Subject: Flying washer for facades and solar roofs

Hello,

We clean facades, glazing, solar roofs and silos, and want to stop sending people up on ropes and lifts. We need a hose-fed quadcopter with a spray lance. The pump, water and detergent stay on the ground. We would take about 100 a year. It is a middle-priced professional machine: cost matters, but a dependable day's work comes first.

It must carry 10 kg of filled hose and fly for about 15 minutes on one battery with that load. Take-off mass, hose included, must stay below 25 kg for our permits.

Our pumps deliver 15 litres a minute at up to 200 bar. The hose ends in a 3/8 inch quick coupler, and our crews change 1/4 inch quick-plug nozzles during the day. The jet has to meet the wall level while the aircraft holds its position against the recoil. The nozzle must always be at least 200 mm ahead of the propellers. The pilot needs a picture of the wall and its distance.

Ready to fly, it may be 2.0 m wide over the propellers. In the van it must fit a space 720 mm wide, 2.2 m long and 700 mm high, with the lance still on. One person has to set it up by hand, and an arm that is not yet locked must not drop on anyone's fingers.

Everything gets wet, often with detergent. The housings that hold the electronics need IP65. While someone changes the battery or a nozzle, we must be able to lock the motors out at the aircraft itself.

Please tell us plainly where you cannot meet a figure.

Regards,
Operations, facade cleaning

---

**What the job asks of the aircraft**

1. *Weight.* At 25 kg each of four rotors lifts 61 N in hover. I want about twice that at peak: 122 N a rotor. The structure is sized for 260 N on an arm.
2. *Recoil.* 15 l/min is 0.25 kg/s. At 200 bar it leaves at about 200 m/s and pushes back with 50 N. A 24.9 kg aircraft (244 N) leans atan(50/244) = 11.6° to hold its place.

**Rotors that leave room for a jet**

3. *Four 760 mm propellers.* Induced power goes as one over diameter. Propellers of 560 would take 1.36 times the power and cut 15 minutes to about 11. With 760 the aircraft is 1,777 wide.
4. *A wide front.* The front arms leave 57.5° from the nose and the rear ones 135°. The front discs are 257 apart, and the lance lies in that gap. With the rear pair's spacing in front, the gap would be 75.
5. *Direct drive.* Ideal hover power is about 455 W a rotor. At two thirds efficiency that is about 680 W, or 2.5 N m at 2,630 rpm. A frameless outrunner rated 2.8 N m, 5 at peak, does this without a gearbox. Its shaft runs in two sealed 6001 bearings. Lift passes through the upper one into a solid lip, and a wave washer preloads the lower one.

**A body that holds four arms and keeps water out**

6. *Two plates, 40 apart.* 260 N at 418 mm is 109 N m at the arm's root. One 4 mm plate, bent over a strip 100 wide, would see 408 MPa, too much for 6061. Two 2 mm plates take it as a couple of 2.6 kN each. Aluminium makes the pair about 0.55 kg heavier than carbon laminate of the same thickness, but it is laser-cut and needs no sealing of its edges.
7. *Spars.* Two milled spars, 6 thick with a 1.2 web, tie the plates together in shear.
8. *Seal line.* Printed bands close the sides between foam gaskets squeezed from 2 to 1.35. A pad on each arm's collar carries the seal across the arm opening. A membrane vent lets the body breathe.

**Arms that fold without dropping**

9. *Hinge direction.* Folded 90° straight down, with the blades along the arms, the tips would reach 158 below the ground (525 - 303 - 380). With an upright hinge, lift would pry the lugs along the pin. I lean the hinge 45° and set it low, toward the centre line. Lift then presses the joint shut, and after 65° the arms lie roughly fore and aft.
10. *Lock.* A hand-turned sleeve on an M42 x 1.5 thread draws the two heads together. If it carried the whole 79 N m (260 N x 303 mm), its thinnest ring, 46.4 over 42.4, would see 27 MPa.
11. *Friction.* A conical washer squeezes the tongue between two phenolic washers. I estimate 4.8 N m of friction against 3.6 from the arm in its worst attitude, still to be tested.
12. *Tubes.* Carbon, 30 x 26. At the collar's mouth, 260 N x 398 mm over 1,155 mm³ gives 90 MPa.

**Lance, hose and battery below the deck**

13. *Lance.* A fixed lance would point down by the aircraft's lean. This one is set by hand from 15° up to 10° down, between two cheeks with a wing nut. With a tube 1,050 long, fully dipped while the aircraft leans 19°, the nozzle would be only about 93 ahead of the propellers in plan. The tube is 1,200 long, which makes that 224 (93 + 150 x cos 29°). Full of water the lance weighs on its pivot with about 4.4 N m, so the lock, 70 from the pivot, must hold 63 N. The 12 x 9 tube in 316 sees 71 MPa of hoop stress at 200 bar.
14. *Hose.* An eye bolt under the cradle takes its weight, so the lance's fittings don't.
15. *Battery.* 44.4 V x 22 Ah is 977 Wh. On the roof it would raise the centre of mass by about 59 mm and add 3 N m of pitching from the recoil. It slides into a cradle under the body, from the tail.
16. *Legs.* Two legs splay 22° to skids 586 apart. At full dip the nozzle cone still clears the ground by about 85. With the hose on the ground, each leg carries 84 N per g, 196 outboard of its foot: 16.4 N m. A 7075 tie with a 16 x 10 waist takes that at 62 MPa per g.

**Leads and switches**

17. Supply and signal leads run inside the arm tubes and cross each fold on the side away from the hinge, through rounded bushes, with 25 of slack. The speed controllers sit under the motors.
18. A rocker switch on the tail pod locks out arming. It is read only while disarmed. The battery's latching plug is the isolator, and the tail cover won't shut on a plug that is half in.
19. The pod carries the satellite receiver above the plates. At 190 wide, with sharp rear corners, it would pass only 4 outside the rear discs in plan. It is 170 wide and those corners are rounded to 20, which leaves 20. A camera and a wall radar look through the nose window.

**Making, at 100 a year**

- Plates, lid, lance cheeks, foam and window: laser-cut. The leg tie's seats are then milled.
- Twelve nylon parts: powder-printed and painted to seal them. Twelve moulds don't pay at this volume.
- Collars, clamps, motor bases, spars, leg sockets and tees: milled 6061, anodised.
- Fold sockets: turned and milled 7075, anodised.
- Bells, carriers, shafts and sleeves: turned.
- Skid caps: moulded EPDM.
- Bought: carbon tubes, propellers, motor kits, bearings, controllers, battery, radios, sensors, water fittings and screws.

**Assembly and service**

1. Build each drive, then each arm. Draw the leads through, plug them in and close the lid last.
2. Screw the legs on from above, through the tie and the bottom plate. Fit the board, battery socket, posts, spars, cradle and nose cover.
3. Lay in radios, clamps, bands and arms. Tighten the clamps from below.
4. Screw on the top plate. The upper clamps are tapped from both sides, so the arms stay clamped when it comes off for service.
5. Bolt in the lance, slide in the battery, check the motors' directions, pull the battery's plug and fit the propellers last.

**Check against the brief**

The model that follows lacks the changes named here and can't be released without them.

- *Payload 10 kg:* to be tested. In level hover at 27 kg the drives need 2.7 of their 2.8 N m, which leaves almost nothing for the lean against the jet or an uneven load. Before release the mass must come down as below, and the torque of the most loaded rotor must be worked out; if it still passes 2.8 N m, stronger motors must go in.
- *Below 25 kg:* missed with the full hose. My budget was 14.9 kg for the aircraft, but the parts add up to an estimated 17.1. That makes 27.1 kg with 10 kg of hose; 7.8 kg keeps it at 24.9. The aircraft must shed at least 2.2 kg, plus whatever the changes below add, which also helps payload and time: carbon plates give 0.55 but must be milled and have their edges sealed, the rest has to be found.
- *15 minutes:* missed with the full 10 kg, at 13 to 14. At 24.9 kg I expect 15.5 in level hover (82% of 977 Wh at 3,100 W), to be tested. Leaning 11.6° against the jet takes 3% more power and leaves 15.0, with no margin, so still more mass must come off.
- *Pump and couplings:* met: 3/8 inch plug, 1/4 inch nozzle coupler, all fittings rated for at least 280 bar against 200, and 71 MPa in the lance against a yield of about 205.
- *Level jet:* missed in flight; met only for the one take-off mass that the lance is set for, from about 19 kg upward, where the lean stays within 15°. The lance is set on the ground, so the jet tilts by up to 3.5° as the aircraft lifts more hose. A sealed servo, still to be sized, must trim it in flight. It must reach 19° up, since at 14.9 kg with hardly any hose the aircraft leans that far (atan(50/146)), and the nose cover and lattice must make room for the lance.
- *Nozzle 200 ahead:* met; 370 along the aircraft at the orifice with the lance fully raised. With the lance fully dipped it is about 296 in plan while the aircraft leans 11.6°, and about 224 when it leans 19°.
- *Picture and distance:* camera, radar and video radio are fitted; to be tested in spray.
- *2.0 m wide:* met, 1,777.
- *Van space:* met, 643 x 2,110 x 626 with the propellers turned along the arms. Four red straps, which aren't in the model yet, must hold them there, each round a blade and its arm's tube. They come off before the battery's plug goes in. The propellers can also be taken off (four screws each).
- *Set up by hand, no dropping arm:* the sleeves need no tools, but propellers that were taken off need a hex key. The friction is to be tested. Detergent can use up its margin, so for now the guard against a dropping arm is missed. A ratchet, released by hand and clear of the sleeve, must also keep each arm from dropping at any angle, and has to be worked out.
- *IP65:* to be tested for the body and the pod. Missed by the motor bases, which hold the speed controllers but are open and drained; there the controllers are potted and the windings varnished. The battery, with its protection board, sits in an open cradle, and its case has no rating. Controllers and battery need IP65 cases, whose cooling has to be worked out.
- *Arming lock-out:* wired in; to be tested with the flight software. Thrown while armed it does nothing, and the switch doesn't show that. A lamp beside it, still to be added, must show when the motors are locked out. To break the 44.4 V supply, once the rotors stand still, undo the tail cover's two captive thumb screws by hand, take the cover off and pull the battery's plug.
- *Cost:* not costed; parts and labour must be priced for 100 a year before release.
- *Dependable day's work, wet:* not shown. The life of the open motors, bearings and anodised parts has to be worked out and tested with your detergent, whose type I need from you.

One weak spot remains. I estimate the arms' first modes at 36 to 45 Hz, and hover is at 44 Hz. I balance every rotor to G6.3 and put the flight controller on foam, but the first aircraft needs a vibration test. Resonance could bring the aircraft down, so the arms' lowest mode must be raised from 36 Hz to at least 55, a quarter above hover. That takes 2.3 times the stiffness ((55/36)²), folds and roots included, and has to be worked out.

design.py (build123d, millimetres) builds the pieces and their assembly, and ends with product, the parts list, where each made piece names the folder of its shop programs. Its other words: bodies: what moves as one, the first standing still; joins: how the copies of a body hold; joints: a tree, each at 0 in the pose drawn; stops: copies that meet at the end of a range; cables: drawn only; order: each copy with the way it comes from, and how far; show: about six seconds of the product at work; carries: the load of its use; yearly: how many are made in a year; spec: the ratings, loads, sizes and flows of such a product; drives: what moves each axis; tools: tool points with their payload; balances: it walks, flies, swims or balances; tolerances: datums, sizes and fits that matter, by piece. Part 1 of 4:

FILE: design.py
"""Hose-fed cleaning quadcopter with folding arms and a spray lance. x is forward, y left, z up."""

import functools
import math

from build123d import *


# Clearance holes and tapping screws
M3_CLEAR, M4_CLEAR, M5_CLEAR = 3.4, 4.5, 5.5
TAPPING_PILOT, TAPPING_CLEAR = 2.3, 3.3
LEAD_IN, PLAY, BOND, M3_TAP = 0.4, 0.05, 0.2, 8  # chamfer; spigot's play and bond gap, on the diameter; depth of M3 threads

# Body: two plates with a band between them
UNDER, BOTTOM_T, GAP, TOP_T = 503, 2, 40, 2
DECK = UNDER + BOTTOM_T
ARM_Z, ROOF = DECK + GAP / 2, DECK + GAP
TOP = ROOF + TOP_T
TAIL_X, NOTCH_X, EAR = -183, 145, 29
BAND_WALL = 3
GASKET_T, GASKET_GAP = 2, 1.35  # foam between band and plates, squeezed by a third
SEAL_T, SEAL_GAP = 3, 2  # foam at the band's ends and under the pod's lid, squeezed by a third
BAND_H, COLLAR_PAD_W = GAP - 2 * GASKET_GAP, 37  # a pad on each arm's collar carries the band's seal line across its opening
BAND_OPENING = COLLAR_PAD_W + 2 * SEAL_GAP
SIDE_BOLTS = [(-34, 133), (72, 140), (184, 147)]
NOSE_BOLTS = [(283, 116), (150, 47)]
TAIL_BOLTS = [(-175, 75), (-175, 0), (-175, -75)]
SPACER_D, BAND_BOSS_D, PIP_D, SPACER_HOLE, HOOK_T, HOOK_LAP = 6, 13, 9.4, 6.5, 2.5, 3
BUTTON_AT, BUTTON_D = (-31, -100), 16
VENT_AT, VENT_D = (20, 0), 12  # pressure vent and static port, sheltered above the battery

# Two spars run fore and aft between the plates: they are the body's shear webs, and take the legs' fore-and-aft moment from the tie
SPAR_Y, SPAR_PITCH, SPAR_NOSE = 74, 59, 227
SPAR_COLUMNS = (-SPAR_PITCH, 0, SPAR_PITCH, SPAR_NOSE)
SPAR_T, SPAR_WEB, SPAR_FLANGE, COLUMN_W, POCKET_R, NOTCH_R = 6, 1.2, 2, 7, 3.2, 2.2
SPAR_HEEL, HEEL_H, POST_NOTCH, SPAR_BOSS_D, SPAR_SLOT = -86, 12, (13, 3.5), 15, SPAR_T + 0.5
SPAR_PORTS, SPAR_PORT_D = [(16.5, 23), (120, 20)], 22  # for the leads

# Arms; places along an arm count from the body's edge
FRONT_ROOT, FRONT_ANGLE = (244, 156), 57.5
REAR_ROOT, REAR_ANGLE = (-178, 122), 135
ARM_L, FOLD_AT, TUBE_START = 418, 115, -55
TUBE_D, TUBE_WALL, SOCKET_WALL, PIN_HOLE = 30, 2, 3, 3.1
TUBE_SEAT = TUBE_D + BOND
SOCKET_D = TUBE_SEAT + 2 * SOCKET_WALL
CLAMP_W, CLAMP_T, CLAMP_GAP, CLAMP_BOLT_Y = 50, 7, 0.3, 20
COLLAR_AT, COLLAR_FACE, COLLAR_END, COLLAR_PIN, CLAMP_PITCH = -8.5, -5, 20, 10, 19.5
COLLAR_BACK = 2 * COLLAR_AT - COLLAR_FACE
ARM_LEADS = [(4.2, "red", 2.3, 1), (4.2, "black", -2.3, 1), (2.5, "white", 0, -3)]  # size, colour and place in the tube

# Fold joint; places count from the butting faces. The sleeve is a union nut: its neck draws the tongue's head against the fork.
# The hinge lies low on the side toward the centre line, so lift presses the open arm shut. A conical washer draws the sliding pin down, whose
# shoulder squeezes the tongue and its two friction washers on the lower lug, so that no lug has to bend: the arm stays wherever it is left.
FOLD_LEAN, FOLD_RANGE = 45, 65  # of the hinge from straight below; the folded arms lie fore and aft
FORK_L, TONGUE_L, SOCKET_FLOOR, FORK_PIN, TONGUE_PIN = 58, 60, 22, -51, 53
HEAD_D, TONGUE_HEAD = 40, 13.5
LEAD_BORE, LEAD_Y, BUSH_BORE, FUNNEL_D, FUNNEL_END = 14, -3, 11, 26, 10
HINGE_Y, HINGE_D, KNUCKLE_R, KNUCKLE_ROOM, FORK_SLOT_END = 10.5, 7, 6, 6.2, 17.9
TONGUE_W, FORK_W, FRICTION_T, PIN_PLAY = 9, 21, 0.5, 0.1  # the pin's play lets the faces seat first
LUG_PLAY, PIN_FLOAT, KEY_PLAY = 0.3, 0.4, 0.05  # under the upper lug, under the pin's head and behind it
STACK_TOP, HINGE = TONGUE_W / 2 + FRICTION_T, [(0, HINGE_Y)]
LUG_FACES = (-STACK_TOP, STACK_TOP + LUG_PLAY)
UPPER_EYE, PIN_HEAD, PIN_RELIEF, PIN_TAP = 9.5, (12, 10, 1.5), (0.4, 0.8), 8  # the head: over corners, over flats, height
PIN_L, SHOULDER_L, SHOULDER_EDGE = FORK_W / 2 + STACK_TOP - 0.5, FORK_W / 2 - STACK_TOP + PIN_FLOAT, 0.1
CONICAL = (9, 4.3, 1, 1.15)  # DIN 6796 M4: outside, bore, thickness and fitted height; it is 1.3 high when free
LOCK_D, LOCK_PITCH, LOCK_FROM, LOCK_TO, LOCK_TRAVEL = 42, 1.5, -21, -7, 28.5  # M42 x 1.5 on the fork
SLEEVE_D, SLEEVE_FROM, SLEEVE_END, SLEEVE_NECK, NECK_FROM = 49, -19, 21, 43, 15.5
SLEEVE_PLAY, THREAD_ROOM = 0.4, 0.15  # for the step between the two heads; the sleeve's thread is cut oversize, to be 6H when anodised
SLEEVE_BORE, NECK_BORE, UNDERCUT_D, UNDERCUT = HEAD_D + SLEEVE_PLAY, SOCKET_D + SLEEVE_PLAY, LOCK_D + 0.4, (-9, -5)
FLUTES, FLUTE_D, FLUTE_DEPTH = 14, 8, 1.3
RING_AT, RING_BORE, RING_CORD, GROOVE_D, GROOVE_W = 17.5, 36, 1.5, 38.5, 2  # O-ring in the neck, squeezed 23% over the whole travel

# Drive; heights count from the arm's axis
BASE_D, BASE_LOW, BASE_TOP, LID_T = 95, -18, 7, 1.5
BASE_WALL, BASE_CEILING, LID_PCD, LID_BOSS_D, DRAIN_Y = 2, 3, 86, 8, 41
SADDLE_D, SADDLE_FROM, TUBE_END, CAP_END = 35, -97, -51, -49
RIB_D, RIB_W = 39, 8  # at the cap's mouth
BASE_PIN = -85  # sets the rotor's axis upright
LUG_Y, LUG_H, LUG_FILLET, NOTCH_D, SEAT_D = 23.5, 5, 5.5, 10, 6
CAP_SCREW_X, CAP_SCREW_Y = (-85, -59), 19.5
PORT_D, PORT_Z, PHASE_R, PHASE_STEP, PHASE_HOLE = 12, -7, 32, 17, 6.5  # the leads pass with their plugs
PHASE_D, PHASE_LOOP_Z = 3, (-7.5, -11, -14.5)  # each lead leaves its grommet straight before it bends
BEARING_BORE, BEARING_D, BEARING_W, BEARING_Z, BEARING_SPAN = 12, 28, 8, 5.5, 24  # 6001
LIP_D, PILOT_D, FLANGE_D, FLANGE_TOP, MOTOR_PCD = 24, 32, 54, 13, 45
STATOR_BORE, STATOR_D, STATOR_Z, STATOR_H, CARRIER_TOP, PRESS = 36, 81, 16, 20, 39, 0.04
STATOR_GRIP, SHAFT_KNURL = (17, 27), (44, 48)  # knurled bands; the stator's ends under the upper bearing
MAGNET_D, MAGNET_Z, MAGNET_H = 89, 15, 22
BEARING_TOP = BEARING_Z + BEARING_SPAN + BEARING_W
CARRIER_LOW, STATOR_STOP_D = BEARING_Z + 0.2, STATOR_BORE + 3
RING_FLOAT = 0.3  # of the lower outer ring
SPACER_RING = (BEARING_D - 0.1, LIP_D + 1, BEARING_SPAN - BEARING_W - RING_FLOAT, 0.3)
SHAFT_RING = (15.5, BEARING_BORE + 0.1, BEARING_SPAN - BEARING_W, 0.3)
BELL_D, BELL_RIM_D, BELL_LOW, BELL_TOP, BELL_CHAMFER = 92, 96, 8.5, 46, 2.5
BELL_RIM, BELL_SEAM, SEAM_DEPTH = (BELL_LOW + 1.5, BELL_LOW + 5), (38, 39), 0.5
BELL_ROOM_D, BELL_CEILING, HUB_LOW, NOSE_D = 86, 44, 40, 17
HUB_D, PROP_Z, VENTS, VENT_R, VENT_W, VENT_ARC = 34, 52, 6, 36, 5, 26
SHAFT_D, SHAFT_SEAT, SHAFT_HEAD, HEAD_SEAT_D, HEAD_T = BEARING_BORE - 0.01, 13, 16, 16.6, 2  # g6 in the bearings
# A threadlocked screw in the shaft, which carries no drive torque, clamps both inner rings and their spacer against the bell's nose.
# Lift goes through the upper bearing to the carrier's lip; the lower outer ring floats on a wave washer, which pushes the same way with 35 N.
THRUST_D, THRUST_T, SHAFT_TAP, SHAFT_END, NOSE_Z = 15, 1.2, 10.5, BEARING_Z + 0.3, BEARING_TOP
WAVE, WAVE_SEAT_D = (27.5, 23, 0.7), BEARING_D + 0.2  # as fitted
WAVE_Z = BEARING_Z - WAVE[2]
PROP_D, PROP_T, PROP_BORE, PROP_PCD, PROP_PLATE_T = 760, 10, 10, 23, 2.5  # seat of a 30 inch propeller: 4 x M4 on 23
PROP_ANGLES = (25, 49, -46, -40)
# Blade stations at even steps from root to tip: leading and trailing edge in plan, their heights, thickness
BLADE_ROOT = 12
BLADE = [(14, -14, 0, 0, 8), (14, -14.5, 0.5, -0.5, 8), (16, -20, 2, -4, 7.3), (18, -32, 3.5, -10, 6.2), (20, -41, 4, -13.5, 5.4),
         (21, -44, 4, -14, 5), (22, -42.5, 4, -12, 4.5), (23, -40, 4, -9.5, 4.1), (23, -37, 4, -7.5, 3.8), (23, -34, 4, -6, 3.5),
         (23, -31, 4, -4.5, 3.3), (22.5, -28, 4, -3, 3), (21.5, -25, 4, -1.5, 2.8), (20, -21.5, 4, -0.5, 2.5), (18, -18, 4, 0.5, 2.2),
         (15, -14.5, 4, 1.5, 1.9), (7, -8, 3.5, 2.5, 1.4)]
ESC_X, ESC_SIZE, ESC_SCREW_X = 3, (60, 40, 15), (-15, 15)
BULLET_D, BULLET_L, CONTACT_D, CONTACT_L, SIGNAL_D = 5.5, 12, 4, 8, 3  # plugs that pass the arm's bushes one at a time
PHASE_X, PHASE_Y, PHASE_Z, PHASE_LOOP_X, SUPPLY_Y = -2, 23.2, (-2.9, -8.7, -14.5), 40, 3  # sockets in the controller
ESC_REAR = ESC_X - ESC_SIZE[0] / 2
SUPPLY_SOCKETS = [(math.copysign(SUPPLY_Y, y) if y else 0, z + PORT_Z - 0.5) for _, _, y, z in ARM_LEADS]
LIGHT_X = 36
LIGHT_LEAD, LIGHT_HOLE, LIGHT_SOCKET = (29, 12), 4.5, (29, -6, -9)  # the lead passes the lid with its plug

# Landing gear
LEG_X, LEG_Y, SPLAY, LEG_D, LEG_L = -21, 97, 22, 25, 500
SKID_D, SKID_L, CAP_D, CAP_L, CAP_DEPTH = 22, 560, 36, 46, 40
LEG_WALL, SKID_WALL = 1.5, 1
LEG_BORE, SKID_SEAT = LEG_D, SKID_D + BOND  # the leg, ground to f9, is pinched in H7 seats; the skid is bonded
LEG_SPAN = (UNDER - CAP_D / 2) / math.cos(math.radians(SPLAY))
FOOT_SIZE, FOOT_H, FOOT_SCREW, FOOT_TAP = (50, 32), 17, (19.5, 9), 9.5
FOOT_RING, FOOT_GROOVE = (5, 1.5), (8.5, 1.15)  # an O-ring round each screw, squeezed 23% against the plate
TIE_T, TIE_WAIST, TIE_SPAN, TIE_NOTCH = 10, 16, (68, 111), (13, 94)  # a beam across the deck takes the legs' splay from foot to foot
TIE_SEAT, TIE_SCREW_X = 9.5, 21  # each spar stands on a milled seat and is screwed down through it
LEG_BOSS_D, LEG_BOSS_H, LEG_LUG, LEG_PINCH, LEG_PINCH_SEAT, SLIT_W = 31, 54, (25, 8), (19.5, 42), 8, 1.2
TEE_D, TEE_L, TEE_H, TEE_SHOULDER, TEE_FLOOR, TEE_PIN = 30, 34, 52, 16, 14, 23
TEE_LUG, TEE_LUG_FROM, TEE_PINCH_Y, TEE_PINCH_Z, WEB_R = (23, 6), 26, 18.5, (33, 45), 4.5
LEG_SEAT, TEE_NECK_D = LEG_SPAN - TEE_FLOOR - LEG_L, TEE_D - 0.2
SLIT_SAW_D, LEG_SLIT_FROM = 63, FOOT_H + 2
SLIT_CENTRE = LEG_D / 2 - 10 + SLIT_SAW_D / 2

# Cradle, covers and battery
CRADLE_LOW, CRADLE_FLOOR, CRADLE_Y, CRADLE_REAR, CRADLE_FRONT, RAIL_H = 356, 3, 82, -115, 79, 9
FRAME_WALL, COVER_WALL = 2.5, 2
POST_X, POST_Y, POST_D, POST_TAP, POST_SPACER_D, POST_SPACER_L = (71, -99), 74, 10, 12, 12, 14
POST_SPIGOT_D, TRAY_HOLE = 8, 8.5  # the spacer bears on the post through the tray
BATTERY, BATTERY_FRONT, BAY_PLAY = (206, 126, 104), 62, 3  # twelve pouch cells under their protection board; room to swell
BATTERY_Z = CRADLE_LOW + CRADLE_FLOOR
BATTERY_REAR, BATTERY_TOP = BATTERY_FRONT - BATTERY[0], BATTERY_Z + BATTERY[2]
BAY_LEAD_IN, TRAY_LIP = 4, (-137, 60)
TRAY_WINDOW, TRAY_WINDOW_X, STOP_WINDOW, STOP_WINDOW_Z, WINDOW_Y = (58, 42), (-54, 16), (42, 76), 411, 28  # they cool the pack
BULKHEAD_X, PLUG_Z, POLE_Y, GROMMET_HOLE = -94, 482, 8, 10
INLET_X, INLET, INLET_PLAY, INLET_SCREW_Y, INLET_BLADE = -104, (16, 26), 0.6, 21, (12, 20, 10)  # battery socket in the bottom plate
# The battery's plug goes in from the tail. Its grip stands out behind the pack, and the tail cover shuts only on a plug that is home.
PLUG_H, PLUG_END, PLUG_GRIP, PLUG_LEAD_X = 18, -161, (-158, -147, 9), -142
OUTLET_X, OUTLET_Y, OUTLET_H, PACK_LEAD_PITCH, PACK_LOOP_Y = -103.5, -25, 8, 7, 58.5  # the pack's leads lie in a loop on its top
COVER_Y, COVER_TOP, COVER_REAR, THUMB_Z, THUMB_SEAT = 92, 495, (-150, -168), 400, -158
PAD_SIZE, PAD_GAP, TOP_PAD_X = (100, 20, 5), 3.5, (-75, 52)  # foam behind and on top of the battery
PAD_X = BATTERY_REAR - PAD_GAP
PEG_D, PEG_L, PEG_Z, INSERT_D, INSERT_L = 6, 8.5, 482, 5, 8  # the tail cover hangs on two pegs
NOSE_Y, NOSE_FRONT, WINDOW, WINDOW_Z = (86, 90), (134, 146), (52, 108), 426
NOSE_SCREWS, NOSE_LEAD_AT, NOSE_LEAD_Y = [(88, 82), (124, 58)], (100, -48), 1.5
CAMERA_AT, CAMERA_EAR, RADAR_X, RADAR_SCREW_Y = (117, 0, 440), 19, 112, 15
LATTICE_T, LATTICE_X, LATTICE_Y, LATTICE_NOSE, EYE_X = 3, (-112, 84), 94, (134, 24), -48
LATTICE_SLOT = (84, 12.5)  # takes the lance as it rises
LATTICE_TOP = CRADLE_LOW - POST_SPACER_L
LATTICE_LOW = LATTICE_TOP - LATTICE_T

# Lance; places along it count from its pivot
PIVOT, LANCE_DOWN = (45, 0, 306), 1.5
LANCE_RISE, LANCE_MOST = 15, 10  # from level; raised, it makes up for the aircraft's lean against the jet
LANCE_D, LANCE_WALL, LANCE_L, LANCE_FROM, LANCE_UP = 12, 1.5, 1200, -39, 15
LANCE_END = LANCE_FROM + LANCE_L
LOCK_R, CHEEK_T, CHEEK_GAP, CHEEK_LOW = 70, 3, 24, -24
BLOCK_X, BLOCK_SIDE, BLOCK_BOLT_X, BLOCK_SCREW_X = (4, 52), 12, (22, 36), (10, 46)  # one block outside each cheek
BLOCK_Y = CHEEK_GAP / 2 + CHEEK_T + BLOCK_SIDE / 2
GRIP_L, GRIP_LOW, GRIP_TOP, GRIP_PINCH_Z, GRIP_SEAT = 20, -7, LANCE_UP + 14, LANCE_UP + 9.5, 6
CONE_AT, CONE_L, CONE_D, CONE_BORE, CONE_SEAT = LANCE_END + 46, 33, (22, 38), 14, 12
CONE_RIM, CONE_SLOT = 3, (15, 4)

# Pod
POD_FRONT, POD_LOW, POD_SEAM, POD_TOP, POD_WALL = -193, 588, 611, 626, 2
POD_FLOOR, POD_WAIST, POD_CROWN, POD_BLEND = (-250, 66), (-265, 85), (-260, 77), 2
POD_CORNER = 20  # of the rear corners, which pass 20 outside the rear discs in plan
POD_SCREW, ROCKER_AT, GNSS_AT, STUB_AT = (-229, 70), (38, 600.5), (-225, -8), (-218, -2)
LEDGE_T, LEDGE_IN = 1.5, 5.5  # seats of the lid's gasket
STRUT_Y, STRUT_W, STRUT_L, STRUT_TOP_X, STRUT_LOW = 52, 20, 26, -225, 508
STRUT_SCREW_Z, STRUT_SCREW_Y, STRUT_BORE = (513, 538), 6, 5

# Electronics
BOARD_AT, BOARD, BOARD_T, BOARD_R, BOARD_HOLE, BOARD_LIFT = (-20, 0), (120, 96), 2, 4, (54, 42), TIE_T + 4
SIDE_PLUG_X, REAR_PLUG_Y, SIGNAL_OFFSETS = 34, 26, (-22, 17, 22, -17)  # on the board
CONTROL_PLUG_Y, PLUG_IN, PLUG_OUT, POWER_PIN_IN, XT60_PITCH = 10, 11, 13, 9, 7.2  # on the board
TERMINAL_X, TERMINAL_D, TERMINAL_H, TERMINAL_HOLE = -50, 11, 8, 7.2  # M5 screw terminals on top of the board
LUG_T, LUG_D, LUG_L = 1.5, 8, 22  # ring lugs of the battery socket's leads
TERMINAL_TOP = DECK + BOARD_LIFT + BOARD_T + TERMINAL_H
FEED_Z = TERMINAL_TOP + LUG_D / 2
CONTROLLER_X, CONTROLLER, DAMPER_T = 78, (50, 44, 22), 4
RADIO_AT, RADIO, RECEIVER_AT = (124, 0), (30, 50, 12), (-145, 0)
BLADE_AT, WHIP_AT, SMA_D, ANTENNA_BASE = (146, 139), (-88, 122), 6.35, 11
SMA_RING, SMA_GROOVE = (6.5, 1), (9, 0.75)  # an O-ring in each antenna's base, squeezed 25% against the plate

BASE = (Align.CENTER, Align.CENTER, Align.MIN)
HANGING = (Align.CENTER, Align.CENTER, Align.MAX)
AHEAD = (Align.MIN, Align.CENTER, Align.CENTER)
FLIP, ALONG_X, BACK_X = Rot(180, 0, 0), Rot(0, 90, 0), Rot(0, -90, 0)
LEFT, RIGHT = Rot(-90, 0, 0), Rot(90, 0, 0)
SOCKET_PINS = (90 - FOLD_LEAN, 90 + FOLD_LEAN)  # turned from +z about x; in either hand one is on top and one on the outer side


def both(points):
    """Each point and its mirror image across the centre line."""
    return [(x, side * y) for x, y in points for side in (1, -1)]


def on_circle(d, count=4, start=45):
    turns = [math.radians(start + 360 * k / count) for k in range(count)]
    return [(d / 2 * math.cos(t), d / 2 * math.sin(t)) for t in turns]


def in_plan(place, x, y=0):
    p = (place * Pos(x, y)).position
    return p.X, p.Y


# Rotors 1 to 4: front right, rear left, front left, rear right
ARMS = [Location((root[0], side * root[1], ARM_Z), (0, 0, side * angle))
        for root, angle, side in ((FRONT_ROOT, FRONT_ANGLE, -1), (REAR_ROOT, REAR_ANGLE, 1),
                                  (FRONT_ROOT, FRONT_ANGLE, 1), (REAR_ROOT, REAR_ANGLE, -1))]
FOLDS = [arm * Pos(FOLD_AT, 0) * Rot(hand * FOLD_LEAN - 90, 0, 0) for arm, hand in zip(ARMS, (1, 1, -1, -1))]
MOTORS = [arm * Pos(ARM_L, 0) for arm in ARMS]
ROTORS = [Location(motor.position, (0, 0, angle)) for motor, angle in zip(MOTORS, PROP_ANGLES)]
LEGS = [Pos(LEG_X, side * LEG_Y, UNDER) * Rot(0, 0, turn) * Rot(180 + SPLAY, 0, 0) for side, turn in ((-1, 180), (1, 0))]
TEES = [leg * Pos(0, 0, LEG_SPAN) * FLIP for leg in LEGS]
FOOT_FACE = Rot(-SPLAY, 0, 0)
LANCE = Location(PIVOT, (0, LANCE_DOWN, 0))
LANCE_AXIS = LANCE * Pos(0, 0, LANCE_UP)
GRIPS = [LANCE, LANCE * Pos(LOCK_R, 0)]
BOARD_PLACE = Pos(*BOARD_AT, DECK + BOARD_LIFT)
PLUG_EDGES = [(SIDE_PLUG_X, -BOARD[1] / 2, -90), (-BOARD[0] / 2, REAR_PLUG_Y, 180), (SIDE_PLUG_X, BOARD[1] / 2, 90), (-BOARD[0] / 2, -REAR_PLUG_Y, 180)]
PLUGS = [BOARD_PLACE * Location((x, y, BOARD_T), (0, 0, turn)) for x, y, turn in PLUG_EDGES]

CLAMP_AT = [COLLAR_AT - k * CLAMP_PITCH for k in (1, 2)]
COLLAR_SCREWS, CLAMP_SCREWS = ([in_plan(arm, x, y) for arm in ARMS for x, y in both([(x, CLAMP_BOLT_Y) for x in places])]
                               for places in ([COLLAR_AT], CLAMP_AT))
SPACERS = both(SIDE_BOLTS + NOSE_BOLTS) + TAIL_BOLTS
SPAR_SEATS = (LEG_X - TIE_SCREW_X, LEG_X + TIE_SCREW_X)
SPAR_FEET = [x for x in (SPAR_HEEL, *SPAR_COLUMNS) if x not in SPAR_SEATS]
SPAR_SCREWS, TIE_SCREWS, COLUMN_SCREWS = (both([(x, SPAR_Y) for x in places]) for places in (SPAR_FEET, SPAR_SEATS, SPAR_COLUMNS))
PLATE_SCREWS = SPACERS + COLLAR_SCREWS + CLAMP_SCREWS
TOP_SCREWS = PLATE_SCREWS + COLUMN_SCREWS
POSTS = both([(x, POST_Y) for x in POST_X])
FOOT_HOLES = both([(x, FOOT_SCREW[1]) for x in (FOOT_SCREW[0], -FOOT_SCREW[0])])
TIE_HOLES = [(x, side * LEG_Y + y) for side in (-1, 1) for x, y in FOOT_HOLES]
SEAT_HOLES = [(x - LEG_X, y) for x, y in TIE_SCREWS]
LEG_SCREWS = [(LEG_X + x, y) for x, y in TIE_HOLES]
BOARD_HOLES = both([(x, BOARD_HOLE[1]) for x in (BOARD_HOLE[0], -BOARD_HOLE[0])])
BATTERY_PADS = both([(TERMINAL_X - BOARD_AT[0], POLE_Y)])
INLET_SCREWS = both([(INLET_X, INLET_SCREW_Y)])
BOARD_SCREWS = [in_plan(BOARD_PLACE, x, y) for x, y in BOARD_HOLES]
CAP_SCREWS = both([(x, CAP_SCREW_Y) for x in CAP_SCREW_X])
NOTCHES = both([(sum(CAP_SCREW_X) / 2, LUG_Y)])
PHASE_HOLES = [on_circle(2 * PHASE_R, 1, 90 + k * PHASE_STEP)[0] for k in range(3)]
ANTENNAS = both([BLADE_AT, WHIP_AT])
BOTTOM_HOLES = {M3_CLEAR: PLATE_SCREWS + SPAR_SCREWS + TIE_SCREWS + BOARD_SCREWS + INLET_SCREWS + both(NOSE_SCREWS), M4_CLEAR: LEG_SCREWS,
                M5_CLEAR: POSTS, 6.5: ANTENNAS, GROMMET_HOLE: [NOSE_LEAD_AT], VENT_D + 0.2: [VENT_AT]}
LATTICE_HOLES = {M4_CLEAR: both([(PIVOT[0] + x, BLOCK_Y) for x in BLOCK_SCREW_X]), M5_CLEAR: POSTS, 6.5: [(EYE_X, 0)]}


# ---------------------------------------------------------------- sketches

def rounded(corners):
    """A polygon of (x, y) or (x, y, radius) corners."""
    with BuildSketch(mode=Mode.PRIVATE) as sketch:
        turn = sum(a[0] * b[1] - a[1] * b[0] for a, b in zip(corners, corners[1:] + corners[:1]))
        Polygon(*[c[:2] for c in (corners if turn > 0 else corners[::-1])], align=None)
        for x, y, *radius in corners:
            if radius:
                fillet(sketch.vertices().sort_by_distance((x, y, 0))[0], radius[0])
    return sketch.sketch


def symmetric(half):
    """The whole outline from its corners on the +y side."""
    return rounded(half + [(x, -y, *radius) for x, y, *radius in half[::-1]])


def about_z(profile):
    """The section of a round piece from (diameter, z) corners."""
    return Plane.XZ * rounded([(d / 2, z, *radius) for d, z, *radius in profile])


def about_x(profile):
    """The section of a round piece from (diameter, x) corners."""
    return rounded([(x, d / 2, *radius) for d, x, *radius in profile])


def bore(d, places, plane, depth):
    """Round holes (or bosses) from a plane along its normal."""
    with BuildSketch(plane, mode=Mode.PRIVATE) as sketch:
        with Locations(*places):
            Circle(d / 2)
    return Part() + [Solid.extrude(face, plane.z_dir * depth) for face in sketch.sketch.faces()]


def level(z):
    return Plane.XY.offset(z)


def across(x):
    """A plane square to x; its sketch axes are y and z."""
    return Plane.YZ.offset(x)


def beside(y):
    """A plane square to y, facing -y; its sketch axes are x and z."""
    return Plane.XZ.offset(-y)


@functools.cache
def body_outline():
    front, rear = ARMS[2], ARMS[1]
    return symmetric([(TAIL_X, 86, 20), (*in_plan(rear, 0, EAR), 5), (*in_plan(rear, 0, -EAR), 5), (-146, 134, 15), (195, 156, 40),
                      (*in_plan(front, 0, EAR), 5), (*in_plan(front, 0, -55), 28), (297, 78, 18), (NOTCH_X, 50, 46)])


@functools.cache
def rim_outline():
    with BuildSketch() as rim:
        add(body_outline())
        offset(amount=-BAND_WALL, mode=Mode.SUBTRACT)
    return rim.sketch


def band_outline(bolts):
    """The stretch of the rim between two arms that carries these bolts; each end hooks behind the arm's collar."""
    roots, inner, lip = [Pos(0, 0, -ARM_Z) * arm for arm in ARMS], CLAMP_W / 2 + 0.5, CLAMP_W / 2 - HOOK_LAP
    end, back, front = BAND_OPENING / 2, COLLAR_BACK - HOOK_T, COLLAR_FACE + 0.2
    hook = [(-2, end), (-2, inner + HOOK_T), (back, inner + HOOK_T), (back, lip), (COLLAR_BACK, lip), (COLLAR_BACK, inner), (front, inner), (front, end)]
    with BuildSketch(mode=Mode.PRIVATE) as rim:
        add(rim_outline())
        with Locations(*bolts):
            Circle(BAND_BOSS_D / 2)
        with Locations(*roots):
            for side in (1, -1):
                add(rounded([(x, side * y) for x, y in hook]))
            Rectangle(BAND_OPENING / 2, BAND_OPENING, mode=Mode.SUBTRACT)
    return rim.faces().sort_by_distance((*bolts[0], 0))[0]


# ---------------------------------------------------------------- body

def make_top_plate():
    with BuildPart() as part:
        extrude(body_outline(), TOP_T)
        add(bore(M3_CLEAR, TOP_SCREWS, level(0), TOP_T), mode=Mode.SUBTRACT)
        add(bore(BUTTON_D + 0.2, [BUTTON_AT], level(0), TOP_T), mode=Mode.SUBTRACT)
    return part.part


def make_bottom_plate():
    with BuildPart() as part:
        extrude(body_outline(), BOTTOM_T)
        for d, places in BOTTOM_HOLES.items():
            add(bore(d, places, level(0), BOTTOM_T), mode=Mode.SUBTRACT)
        with BuildSketch():
            with Locations((INLET_X, 0)):
                RectangleRounded(*[size + INLET_PLAY for size in INLET], 2)
        extrude(amount=BOTTOM_T, mode=Mode.SUBTRACT)
    return part.part


def make_gasket():
    with BuildPart() as part:
        extrude(rim_outline(), GASKET_T)
    return part.part


def band(bolts, plane=Plane.XY):
    """A wall whose bosses slip over the spacers; pips on the bosses centre it between the gaskets."""
    with BuildPart() as part:
        extrude(plane * band_outline(bolts), BAND_H / 2, both=True)
        add(bore(PIP_D, bolts, plane.offset(-GAP / 2), GAP))
        add(bore(SPACER_HOLE, bolts, plane.offset(-GAP / 2), GAP), mode=Mode.SUBTRACT)
    return part.part


SIDE_BAND_TURN = 40  # it lies across the printer's bed


def make_side_band():
    return band(SIDE_BOLTS, Plane(Rot(0, 0, SIDE_BAND_TURN)))


def make_nose_band():
    wall = band(both(NOSE_BOLTS))
    with BuildPart() as part:
        add(wall)
        with BuildSketch():  # a slotted boss slips over the nose of each spar
            with Locations(*both([(SPAR_NOSE, SPAR_Y)])):
                Circle(SPAR_BOSS_D / 2)
            with Locations(*both([(SPAR_NOSE + SPAR_SLOT / 2, SPAR_Y)])):
                Rectangle(SPAR_BOSS_D, SPAR_SLOT, align=(Align.MAX, Align.CENTER), mode=Mode.SUBTRACT)
        extrude(amount=BAND_H / 2, both=True)
    return part.part


def make_tail_band():
    wall = band(TAIL_BOLTS)
    with BuildPart() as part:
        add(wall)
        sides = (STRUT_Y, -STRUT_Y)
        add(bore(TAPPING_CLEAR, [(y, z - ARM_Z) for y in sides for z in STRUT_SCREW_Z], across(TAIL_X), BAND_WALL), mode=Mode.SUBTRACT)
        add(bore(STRUT_BORE, [(y, 0) for y in sides], across(TAIL_X), BAND_WALL), mode=Mode.SUBTRACT)
    return part.part


def pillar(d, length, thread, depth):
    """A round bar, tapped at both ends."""
    c = LEAD_IN
    with BuildPart() as part:
        revolve(about_z([(0, depth), (thread, depth), (thread, 0), (d - 2 * c, 0), (d, c), (d, length - c), (d - 2 * c, length),
                         (thread, length), (thread, length - depth), (0, length - depth)]), Axis.Z)
        core = thread - {3: 0.5, 5: 0.8}[thread]
        for z, way in ((depth, 1), (length - depth, -1)):
            add(bore(core, [(0, 0)], level(z), way * thread * 0.6), mode=Mode.SUBTRACT)
    return part.part


def ring(outside, inside, length, edge=0.0):
    with BuildPart() as part:
        Cylinder(outside / 2, length, align=BASE)
        if edge:
            chamfer(part.edges().filter_by(GeomType.CIRCLE), edge)
        Cylinder(inside / 2, length, align=BASE, mode=Mode.SUBTRACT)
    return part.part


def make_spacer():
    return pillar(SPACER_D, GAP, 3, M3_TAP)


SPAR_REAR, SPAR_FRONT, SPAR_TAP = SPAR_HEEL - COLUMN_W / 2, SPAR_NOSE + SPAR_T / 2, M3_TAP + 1.5
# From, to and height of the notches over the leg tie and over the head of the post's screw
SPAR_NOTCHES = [(LEG_X - FOOT_SIZE[0] / 2 - 3, LEG_X + FOOT_SIZE[0] / 2 + 3, TIE_SEAT),
                (POST_X[0] - POST_NOTCH[0] / 2, POST_X[0] + POST_NOTCH[0] / 2, POST_NOTCH[1])]


def spar_outline():
    notches = [corner for x0, x1, z in SPAR_NOTCHES for corner in ((x0, 0), (x0, z, NOTCH_R), (x1, z, NOTCH_R), (x1, 0))]
    return Plane.XZ * rounded([(SPAR_REAR, 0), *notches, (SPAR_FRONT, 0), (SPAR_FRONT, GAP), (SPAR_COLUMNS[0] - COLUMN_W / 2, GAP), (SPAR_REAR, HEEL_H)])


def spar_pockets():
    """One pocket from each column to the next; they leave the flanges, and metal round the notches and the screws."""
    r, low, high, half = POCKET_R, SPAR_FLANGE, GAP - SPAR_FLANGE, COLUMN_W / 2
    (a0, a1), (b0, b1), (c0, c1), (d0, d1) = [(x0 + half, x1 - half) for x0, x1 in zip((SPAR_HEEL, *SPAR_COLUMNS), SPAR_COLUMNS)]
    (_, tie_end, tie), (_, post_end, post) = SPAR_NOTCHES
    boss_x, boss_z, knee = SPAR_SEATS[0] + half, tie + SPAR_TAP + 3.5, tie + 2 * half
    return [Plane.XZ * rounded(corners) for corners in (
        [(a0, low, r), (a1, low, r), (a1, high - 1, r), (a0, HEEL_H + 5, r)],
        [(b0, boss_z, r), (boss_x, boss_z), (boss_x, tie + low, r), (b1, tie + low, r), (b1, high, r), (b0, high, r)],
        [(c0, knee, r), (c0 + knee - low, low, r), (c1, low, r), (c1, high, r), (c0, high, r)],
        [(d0, post + low, r), (post_end + low, post + low), (post_end + low + 2 * post, low, r), (d1, low, r), (d1, high, r), (d0, high, r)])]


# Place, height and way in of the tapped holes in a spar's edges
SPAR_TAPS = [*[(x, 0, 1) for x in SPAR_FEET], *[(x, TIE_SEAT, 1) for x in SPAR_SEATS], *[(x, GAP, -1) for x in SPAR_COLUMNS]]


def make_spar():
    with BuildPart() as part:
        extrude(spar_outline(), SPAR_T / 2, both=True)
        for pocket in spar_pockets():
            extrude(Pos(0, -SPAR_T / 2) * pocket, SPAR_WEB - SPAR_T, mode=Mode.SUBTRACT)
        add(bore(SPAR_PORT_D, SPAR_PORTS, beside(SPAR_T / 2), SPAR_T), mode=Mode.SUBTRACT)
        for x, z, way in SPAR_TAPS:
            for d, depth in ((3, SPAR_TAP), (2.5, SPAR_TAP + 2)):
                add(bore(d, [(x, 0)], level(z), way * depth), mode=Mode.SUBTRACT)
    return part.part


def grommet(hole, wall, inside, flange, lip):
    with BuildPart() as part:
        revolve(about_z([(inside, -lip), (flange, -lip), (flange, 0), (hole, 0), (hole, wall), (flange, wall), (flange, wall + lip),
                         (inside, wall + lip)]), Axis.Z)
    return part.part


# ---------------------------------------------------------------- arms

def pin_holes(d, pins, reach):
    """Radial holes at (x, turn) in a piece that lies along x; they are turned about x from +z."""
    return [bore(d, [(x, 0)], Plane(Rot(turn, 0, 0)), reach) for x, turn in pins]


def tube(d, wall, start, end, pins=()):
    """A length of tube along x, with holes in its wall for the pin screws."""
    with BuildPart() as part:
        with BuildSketch(across(start)):
            Circle(d / 2)
            Circle(d / 2 - wall, mode=Mode.SUBTRACT)
        extrude(amount=end - start)
        if pins:
            add(pin_holes(PIN_HOLE, pins, d), mode=Mode.SUBTRACT)
    return part.part


EITHER_HAND = (0, 90, -90)  # holes under a hinge socket, so that one tube serves left and right
INNER_TUBE = (TUBE_D, TUBE_WALL, TUBE_START, FOLD_AT - SOCKET_FLOOR, [(COLLAR_PIN, 0), *[(FOLD_AT + FORK_PIN, turn) for turn in EITHER_HAND]])
OUTER_TUBE = (TUBE_D, TUBE_WALL, FOLD_AT + SOCKET_FLOOR, ARM_L + TUBE_END - 1,
              [(ARM_L + BASE_PIN, 180), *[(FOLD_AT + TONGUE_PIN, turn) for turn in EITHER_HAND]])
LEG_TUBE = (LEG_D, LEG_WALL, 0, LEG_L, [(LEG_PINCH[1] - LEG_SEAT, 0), (LEG_L + TEE_FLOOR - TEE_PIN, -90)])
SKID_TUBE = (SKID_D, SKID_WALL, -SKID_L / 2, SKID_L / 2, [(0, 0)])
LANCE_TUBE = (LANCE_D, LANCE_WALL, LANCE_FROM, LANCE_END)


def make_inner_tube():
    return tube(*INNER_TUBE)


def make_outer_tube():
    return tube(*OUTER_TUBE)


def clamp_half(hole_d):
    with BuildPart() as part:
        with BuildSketch(Plane.YZ):
            add(rounded([(-CLAMP_W / 2, CLAMP_GAP), (CLAMP_W / 2, CLAMP_GAP), (CLAMP_W / 2, GAP / 2, 1), (-CLAMP_W / 2, GAP / 2, 1)]))
            Circle(TUBE_D / 2, mode=Mode.SUBTRACT)
        extrude(amount=CLAMP_T / 2, both=True)
        add(bore(hole_d, both([(0, CLAMP_BOLT_Y)]), level(0), GAP), mode=Mode.SUBTRACT)
    return part.part


def make_lower_clamp():
    return clamp_half(M3_CLEAR)


def make_upper_clamp():  # tapped from both sides, so that the arm stays clamped with the top plate off
    half = clamp_half(2.5)
    with BuildPart() as part:
        add(half)
        for z, depth in ((CLAMP_GAP, M3_TAP + 1), (GAP / 2, -M3_TAP)):
            add(bore(3, both([(0, CLAMP_BOLT_Y)]), level(z), depth), mode=Mode.SUBTRACT)
    return part.part


def make_root_collar():
    back, c = COLLAR_BACK, LEAD_IN
    with BuildPart() as part:
        with BuildSketch(across(back)):
            RectangleRounded(CLAMP_W, GAP, 1)
        extrude(amount=COLLAR_FACE - back)
        with BuildSketch(across(COLLAR_FACE)):
            Rectangle(COLLAR_PAD_W, BAND_H)
        extrude(amount=-COLLAR_FACE)
        add(bore(SOCKET_D, [(0, 0)], across(back), COLLAR_END - back))
        revolve(about_x([(0, back), (TUBE_SEAT, back), (TUBE_SEAT, COLLAR_END - c), (TUBE_SEAT + 2 * c, COLLAR_END), (0, COLLAR_END)]),
                Axis.X, mode=Mode.SUBTRACT)
        for side in (1, -1):
            for d, depth in ((3, M3_TAP), (2.5, M3_TAP + 2)):
                add(bore(d, both([(COLLAR_AT, CLAMP_BOLT_Y)]), level(side * GAP / 2), -side * depth), mode=Mode.SUBTRACT)
        add(bore(3, [(COLLAR_PIN, 0)], level(0), GAP), mode=Mode.SUBTRACT)
    return part.part


def make_collar_seal():  # between the collar's pad and the band's end, from gasket to gasket
    return panel(-COLLAR_FACE, BAND_H, SEAL_T, 0.5)


def make_tube_seal():  # a cup whose floor grips the leads; the tube squeezes its two ribs
    inside = TUBE_D - 2 * TUBE_WALL
    rib, core, hollow = inside + 0.9, inside - 2.4, inside - 5
    with BuildPart() as part:
        revolve(about_x([(0, -1.5), (TUBE_D, -1.5), (TUBE_D, 0), (core, 0), (core, 1), (rib, 2), (rib, 2.6), (core, 3.6), (core, 4.4), (rib, 5.4),
                         (rib, 6), (core, 7), (hollow, 7), (hollow, 1), (0, 1)]), Axis.X)
        for d, _, y, z in ARM_LEADS:
            add(bore(d, [(y, z)], across(-1.5), 2.5), mode=Mode.SUBTRACT)
    return part.part


def stop_wedge(way):
    """What a head loses beyond the hinge, toward -x or +x. The two faces that are left lie flat on each other at the fold's end."""
    reach = HEAD_D / 2
    return rounded([*HINGE, (way * reach * math.tan(math.radians(FOLD_RANGE / 2)), HINGE_Y + reach), (0, HINGE_Y + reach)])


def fork_slot(end=FORK_SLOT_END):
    """The room for the tongue and its washers, seen along the arm; it opens into the lead way."""
    low, high = LUG_FACES
    return across(0) * rounded([(LEAD_Y, low), (end, low, NOTCH_R), (end, high, NOTCH_R), (LEAD_Y, high)])


def pin_head_room():
    """The room over the upper lug. Its back wall keys the pin's square head, so that the pin can't turn on its screw."""
    back, near, far = -PIN_HEAD[1] / 2 - KEY_PLAY, HINGE_Y - KNUCKLE_ROOM, HINGE_Y + KNUCKLE_ROOM
    return level(FORK_W / 2) * rounded([(NOTCH_R, near), (NOTCH_R, far), (back, far, NOTCH_R), (back, near, NOTCH_R)])


def socket_bore(length):
    """Tube seat and funnel of a hinge socket, from its mouth to the middle of its butting face."""
    way, c = math.copysign(1, length), LEAD_IN
    return [(TUBE_SEAT + 2 * c, length), (TUBE_SEAT, length - way * c), (TUBE_SEAT, way * SOCKET_FLOOR), (FUNNEL_D, way * SOCKET_FLOOR),
            (FUNNEL_D, way * FUNNEL_END), (0, way * FUNNEL_END), (0, 0)]


LOCK_FLANKS = [(HEAD_D, LOCK_TO), (LOCK_D, LOCK_TO - 1), (LOCK_D, LOCK_FROM + 1), (HEAD_D, LOCK_FROM), (SOCKET_D, LOCK_FROM)]


def make_fork_socket():
    c = LEAD_IN
    with BuildPart() as part:
        revolve(about_x([(HEAD_D, 0), *LOCK_FLANKS, (SOCKET_D, c - FORK_L), (SOCKET_D - 2 * c, -FORK_L), *socket_bore(-FORK_L)]), Axis.X)
        add(bore(LEAD_BORE, [(LEAD_Y, 0)], across(0), -FUNNEL_END), mode=Mode.SUBTRACT)
        extrude(stop_wedge(-1), HEAD_D / 2, both=True, mode=Mode.SUBTRACT)
        extrude(fork_slot(), -KNUCKLE_ROOM, mode=Mode.SUBTRACT)
        for side, face in zip((-1, 1), LUG_FACES):
            add(bore(2 * KNUCKLE_R, HINGE, level(face), side * FORK_W / 2 - face))
        add(bore(2 * KNUCKLE_ROOM, HINGE, level(-FORK_W / 2), -HEAD_D), mode=Mode.SUBTRACT)
        extrude(pin_head_room(), HEAD_D, mode=Mode.SUBTRACT)
        for d, side in ((HINGE_D, -1), (UPPER_EYE, 1)):
            add(bore(d, HINGE, level(0), side * HEAD_D), mode=Mode.SUBTRACT)
        add(pin_holes(3, [(FORK_PIN, turn) for turn in SOCKET_PINS], SOCKET_D), mode=Mode.SUBTRACT)
    return part.part


def make_tongue_socket():
    c = LEAD_IN
    with BuildPart() as part:
        revolve(about_x([(HEAD_D, 0), (HEAD_D, TONGUE_HEAD), (SOCKET_D, TONGUE_HEAD), (SOCKET_D, TONGUE_L - 2 * c),
                         (SOCKET_D - 2 * c, TONGUE_L), *socket_bore(TONGUE_L)]), Axis.X)
        add(bore(LEAD_BORE, [(LEAD_Y, 0)], across(0), FUNNEL_END), mode=Mode.SUBTRACT)
        extrude(stop_wedge(1), HEAD_D / 2, both=True, mode=Mode.SUBTRACT)
        add(bore(2 * KNUCKLE_R, HINGE, level(-TONGUE_W / 2), TONGUE_W))
        for side in (1, -1):
            add(bore(2 * KNUCKLE_ROOM, HINGE, level(side * TONGUE_W / 2), side * HEAD_D), mode=Mode.SUBTRACT)
        add(bore(HINGE_D + PIN_PLAY, HINGE, level(-HEAD_D / 2), HEAD_D), mode=Mode.SUBTRACT)
        add(pin_holes(3, [(TONGUE_PIN, turn) for turn in SOCKET_PINS], SOCKET_D), mode=Mode.SUBTRACT)
    return part.part


# The pin slides in both lugs; places count from its shoulder, which lies on the upper friction washer
PIN_D, SHOULDER_D = HINGE_D - PRESS / 2, UPPER_EYE - PRESS / 2


def make_hinge_pin():
    c, (head, flats, high), (less, wide), tap = LEAD_IN, PIN_HEAD, PIN_RELIEF, PIN_TAP - PIN_L
    screw_hole, top = [(0, tap + 3), (3.3, tap + 2), (3.3, tap), (4, tap), (4, -PIN_L)], SHOULDER_L + high
    shank = [(PIN_D - 2 * c, -PIN_L), (PIN_D, c - PIN_L), (PIN_D, -wide), (HINGE_D - less, -wide), (HINGE_D - less, 0)]
    shoulder = [(SHOULDER_D - 2 * SHOULDER_EDGE, 0), (SHOULDER_D, SHOULDER_EDGE), (SHOULDER_D, SHOULDER_L - wide),
                (UPPER_EYE - less, SHOULDER_L - wide), (UPPER_EYE - less, SHOULDER_L)]
    with BuildPart() as part:
        revolve(about_z([*screw_hole, *shank, *shoulder, (head, SHOULDER_L), (head, top), (0, top)]), Axis.Z)
        with BuildSketch(level(SHOULDER_L)):
            Circle(head)
            Rectangle(flats, flats, mode=Mode.SUBTRACT)
        extrude(amount=high, mode=Mode.SUBTRACT)
    return part.part


def make_fold_bush():  # its rounded mouths keep the leads off the metal
    seat, flange, top = LEAD_BORE - 0.1, LEAD_BORE + 3, FUNNEL_END + 1.5
    with BuildPart() as part:
        revolve(about_x([(BUSH_BORE, 0.2, 1.2), (seat, 0.2), (seat, FUNNEL_END), (flange, FUNNEL_END), (flange, top), (BUSH_BORE, top, 1.2)]), Axis.X)
    return part.part


FLUTE_CIRCLE = SLEEVE_D + FLUTE_D - 2 * FLUTE_DEPTH
RING_GROOVE = (RING_AT - GROOVE_W / 2, RING_AT + GROOVE_W / 2)
SLEEVE_SHOULDER = [(SLEEVE_BORE, UNDERCUT[1]), (SLEEVE_BORE, TONGUE_HEAD), (NECK_BORE + 1, TONGUE_HEAD), (NECK_BORE, TONGUE_HEAD + 0.5)]
SLEEVE_NOSE = [(SLEEVE_NECK - 2 * LEAD_IN, SLEEVE_END), (SLEEVE_NECK, SLEEVE_END - LEAD_IN), (SLEEVE_NECK, NECK_FROM), (SLEEVE_D - 2, NECK_FROM),
               (SLEEVE_D, NECK_FROM - 1)]

def make_lock_sleeve():
    (u0, u1), (g0, g1) = UNDERCUT, RING_GROOVE
    with BuildPart() as part:
        revolve(about_x([*SLEEVE_NOSE, (SLEEVE_D, SLEEVE_FROM + 1), (SLEEVE_D - 2, SLEEVE_FROM), (LOCK_D, SLEEVE_FROM), (LOCK_D, u0),
                         (UNDERCUT_D, u0), (UNDERCUT_D, u1), *SLEEVE_SHOULDER, (NECK_BORE, g0), (GROOVE_D, g0), (GROOVE_D, g1), (NECK_BORE, g1),
                         (NECK_BORE, SLEEVE_END)]), Axis.X)
        add(bore(FLUTE_D, on_circle(FLUTE_CIRCLE, FLUTES, 0), across(SLEEVE_FROM), NECK_FROM - SLEEVE_FROM), mode=Mode.SUBTRACT)
    return part.part


# ---------------------------------------------------------------- drives

def saddle_section(d=SADDLE_D):
    """The upper half of the motor's tube clamp, seen along the tube."""
    with BuildSketch(mode=Mode.PRIVATE) as sketch:
        Circle(d / 2)
        Rectangle(2 * LUG_Y, 2 * LUG_H)
        fillet([v for v in sketch.vertices() if 1 < abs(v.X) < LUG_Y - 1 and v.Y > 1], LUG_FILLET)
        with Locations((0, CLAMP_GAP)):
            Rectangle(3 * LUG_Y, SADDLE_D, align=(Align.CENTER, Align.MIN), mode=Mode.INTERSECT)
    return sketch.sketch


def base_plan():
    with BuildSketch(mode=Mode.PRIVATE) as plan:
        Circle(BASE_D / 2)
        Rectangle(-SADDLE_FROM, 2 * LUG_Y, align=(Align.MAX, Align.CENTER))
        fillet([v for v in plan.vertices() if SADDLE_FROM + 1 < v.X < 0], 7)
    return plan.sketch


def make_motor_base():
    with BuildSketch() as room:
        Circle(BASE_D / 2 - BASE_WALL)
        with Locations(*on_circle(LID_PCD)):
            Circle(LID_BOSS_D / 2, mode=Mode.SUBTRACT)
        fillet([v for v in room.vertices() if abs(math.hypot(v.X, v.Y) - BASE_D / 2 + BASE_WALL) < 0.01 and abs(v.Y) > 1], LUG_FILLET)
    with BuildSketch() as waste:
        Rectangle(3 * LUG_Y, 3 * SADDLE_D)
        add(saddle_section().rotate(Axis.Z, 180), mode=Mode.SUBTRACT)
    with BuildPart() as part:
        extrude(level(BASE_LOW) * base_plan(), -CLAMP_GAP - BASE_LOW)
        add(bore(BASE_D, [(0, 0)], level(-CLAMP_GAP), BASE_TOP + CLAMP_GAP))
        extrude(across(SADDLE_FROM) * waste.sketch, CAP_END - SADDLE_FROM, mode=Mode.SUBTRACT)
        extrude(level(BASE_LOW) * room.sketch, BASE_CEILING - BASE_LOW, mode=Mode.SUBTRACT)
        add(bore(TUBE_D, [(0, 0)], across(SADDLE_FROM), TUBE_END - SADDLE_FROM), mode=Mode.SUBTRACT)
        add(bore(PORT_D, [(0, PORT_Z)], across(TUBE_END), 10), mode=Mode.SUBTRACT)
        add(bore(NOTCH_D, NOTCHES, level(BASE_LOW), -BASE_LOW), mode=Mode.SUBTRACT)
        add(bore(3, CAP_SCREWS + [(BASE_PIN, 0)], level(BASE_LOW), -BASE_LOW), mode=Mode.SUBTRACT)
        for d, z in ((PILOT_D, BEARING_Z), (WAVE_SEAT_D, WAVE_Z)):
            add(bore(d, [(0, 0)], level(z), BASE_TOP), mode=Mode.SUBTRACT)
        for d, places in ((LIP_D, [(0, 0)]), (M4_CLEAR, on_circle(MOTOR_PCD)), (PHASE_HOLE, PHASE_HOLES)):
            add(bore(d, places, level(BASE_CEILING), BASE_TOP), mode=Mode.SUBTRACT)
        chamfer([e for e in part.edges().filter_by(GeomType.CIRCLE) if abs(e.radius - PHASE_HOLE / 2) < 0.01], LEAD_IN)
        add(bore(3, on_circle(LID_PCD), level(BASE_LOW), M3_TAP), mode=Mode.SUBTRACT)
        add(bore(2.5, on_circle(LID_PCD), level(BASE_LOW), M3_TAP + 2), mode=Mode.SUBTRACT)
    return part.part


def make_motor_cap():
    with BuildPart() as part:
        extrude(across(SADDLE_FROM) * saddle_section(), CAP_END - SADDLE_FROM)
        extrude(across(SADDLE_FROM) * saddle_section(RIB_D), RIB_W)
        add(bore(TUBE_D, [(0, 0)], across(SADDLE_FROM), TUBE_END - SADDLE_FROM), mode=Mode.SUBTRACT)
        add(bore(NOTCH_D, NOTCHES, level(0), SADDLE_D), mode=Mode.SUBTRACT)
        add(bore(M3_CLEAR, CAP_SCREWS, level(0), SADDLE_D), mode=Mode.SUBTRACT)
        add(bore(SEAT_D, CAP_SCREWS, level(LUG_H), SADDLE_D), mode=Mode.SUBTRACT)
    return part.part


def make_base_lid():  # two drains let out the spray that comes down through the motor
    with BuildPart() as part:
        with BuildSketch():
            Circle(BASE_D / 2)
            with Locations(*on_circle(LID_PCD), *[(x, 0) for x in ESC_SCREW_X], *both([(0, DRAIN_Y)])):
                Circle(M3_CLEAR / 2, mode=Mode.SUBTRACT)
            with Locations(LIGHT_LEAD):
                Circle(LIGHT_HOLE / 2, mode=Mode.SUBTRACT)
        extrude(amount=LID_T)
    return part.part


STATOR_SEAT = [(STATOR_BORE - 1, CARRIER_TOP), (STATOR_BORE - PLAY, CARRIER_TOP - 1), (STATOR_BORE - PLAY, STATOR_GRIP[1] + 2),
               (STATOR_BORE + PRESS, STATOR_GRIP[1] + 1), (STATOR_BORE + PRESS, STATOR_Z), (STATOR_STOP_D, STATOR_Z), (STATOR_STOP_D, FLANGE_TOP)]


def make_stator_carrier():
    c, pilot, low = LEAD_IN, PILOT_D - PLAY, CARRIER_LOW
    with BuildPart() as part:
        revolve(about_z([(BEARING_D + 2 * c, low), (pilot - 2 * c, low), (pilot, low + c), (pilot, BASE_TOP), (FLANGE_D, BASE_TOP),
                         (FLANGE_D, FLANGE_TOP), *STATOR_SEAT[::-1], (LIP_D, CARRIER_TOP), (LIP_D, BEARING_TOP),
                         (BEARING_D, BEARING_TOP), (BEARING_D, low + c)]), Axis.Z)
        add(bore(4, on_circle(MOTOR_PCD), level(BASE_TOP), FLANGE_TOP - BASE_TOP), mode=Mode.SUBTRACT)
    return part.part


def make_bearing_spacer():
    return ring(*SPACER_RING)


def make_shaft_spacer():
    return ring(*SHAFT_RING)


def make_bell():
    ledge, c, (s0, s1), seam = MAGNET_Z + MAGNET_H, LEAD_IN, BELL_SEAM, BELL_D - 2 * SEAM_DEPTH
    with BuildPart() as part:
        revolve(about_z([(MAGNET_D + 2 * c, BELL_LOW), (BELL_RIM_D, BELL_LOW), (BELL_RIM_D, BELL_RIM[0]), (BELL_D, BELL_RIM[1]),
                         (BELL_D, s0), (seam, s0), (seam, s1), (BELL_D, s1),
                         (BELL_D, BELL_TOP - BELL_CHAMFER), (BELL_D - 2 * BELL_CHAMFER, BELL_TOP), (HUB_D, BELL_TOP), (HUB_D, PROP_Z),
                         (HEAD_SEAT_D, PROP_Z), (HEAD_SEAT_D, PROP_Z - HEAD_T), (SHAFT_SEAT + 2 * c, PROP_Z - HEAD_T),
                         (SHAFT_SEAT, PROP_Z - HEAD_T - c), (SHAFT_SEAT, NOSE_Z), (NOSE_D, NOSE_Z), (NOSE_D, HUB_LOW),
                         (HUB_D, HUB_LOW), (HUB_D, BELL_CEILING), (BELL_ROOM_D, BELL_CEILING), (BELL_ROOM_D, ledge), (MAGNET_D, ledge),
                         (MAGNET_D, BELL_LOW + c)]), Axis.Z)
        with BuildSketch(level(BELL_CEILING)):
            for k in range(VENTS):
                with BuildLine(mode=Mode.PRIVATE) as path:
                    CenterArc((0, 0), VENT_R, 360 * k / VENTS - VENT_ARC / 2, VENT_ARC)
                SlotArc(path.edge(), VENT_W)
        extrude(amount=BELL_TOP - BELL_CEILING, mode=Mode.SUBTRACT)
        add(bore(4, on_circle(PROP_PCD), level(HUB_LOW), PROP_Z - HUB_LOW), mode=Mode.SUBTRACT)
    return part.part


SHAFT_TOP, SHAFT_STEP = PROP_Z + PROP_T + PROP_PLATE_T, BEARING_TOP + 1


def make_shaft():
    c, seat, spigot = LEAD_IN, SHAFT_SEAT + PRESS, PROP_BORE - PLAY
    with BuildPart() as part:
        revolve(about_z([(0, SHAFT_END), (SHAFT_D - 2 * c, SHAFT_END), (SHAFT_D, SHAFT_END + c), (SHAFT_D, SHAFT_STEP),
                         (seat, SHAFT_STEP + 1), (seat, PROP_Z - HEAD_T), (SHAFT_HEAD, PROP_Z - HEAD_T), (SHAFT_HEAD, PROP_Z),
                         (spigot, PROP_Z), (spigot, SHAFT_TOP - c), (spigot - 2 * c, SHAFT_TOP), (0, SHAFT_TOP)]), Axis.Z)
        for d, depth in ((5, SHAFT_TAP), (4.2, SHAFT_TAP + 3)):
            add(bore(d, [(0, 0)], level(SHAFT_END), depth), mode=Mode.SUBTRACT)
    return part.part


def make_propeller_plate():
    with BuildPart() as part:
        Cylinder(HUB_D / 2, PROP_PLATE_T, align=BASE)
        chamfer(part.edges().sort_by(Axis.Z)[-1], LEAD_IN)
        add(bore(PROP_BORE, [(0, 0)], level(0), PROP_PLATE_T), mode=Mode.SUBTRACT)
        add(bore(M4_CLEAR, on_circle(PROP_PCD), level(0), PROP_PLATE_T), mode=Mode.SUBTRACT)
    return part.part


def aerofoil(radius, lead, trail, z_lead, z_trail, thick, hand):
    """A cambered section, fullest near the leading edge."""
    blend, edges = min(radius / 90, 1) ** 2, []
    for side in (1, -1):
        points = []
        for k in range(7):
            t = (1 - math.cos(k * math.pi / 6)) / 2
            skin = side * thick / 2 * math.sin(k * math.pi / 6) * (1 - 0.6 * (t - 0.4) * blend)
            camber = 0.18 * (lead - trail) * blend * t * (1 - t)
            points.append(Vector(radius, hand * (lead + (trail - lead) * t), z_lead + (z_trail - z_lead) * t + camber + skin))
        edges.append(Edge.make_spline(points[::side], parameters=list(range(7))))
    return Wire(edges)


def propeller(hand):
    step = (PROP_D / 2 - BLADE_ROOT) / (len(BLADE) - 1)
    blade = Solid.make_loft([aerofoil(BLADE_ROOT + k * step, *station, hand) for k, station in enumerate(BLADE)])
    with BuildPart() as part:
        Cylinder(20, PROP_T)
        with PolarLocations(0, 2):
            add(blade)
        add(bore(PROP_BORE, [(0, 0)], level(-PROP_T), 2 * PROP_T), mode=Mode.SUBTRACT)
        add(bore(4.2, on_circle(PROP_PCD), level(-PROP_T), 2 * PROP_T), mode=Mode.SUBTRACT)
    return part.part


def make_propeller_ccw():
    return propeller(1)


def make_propeller_cw():
    return propeller(-1)
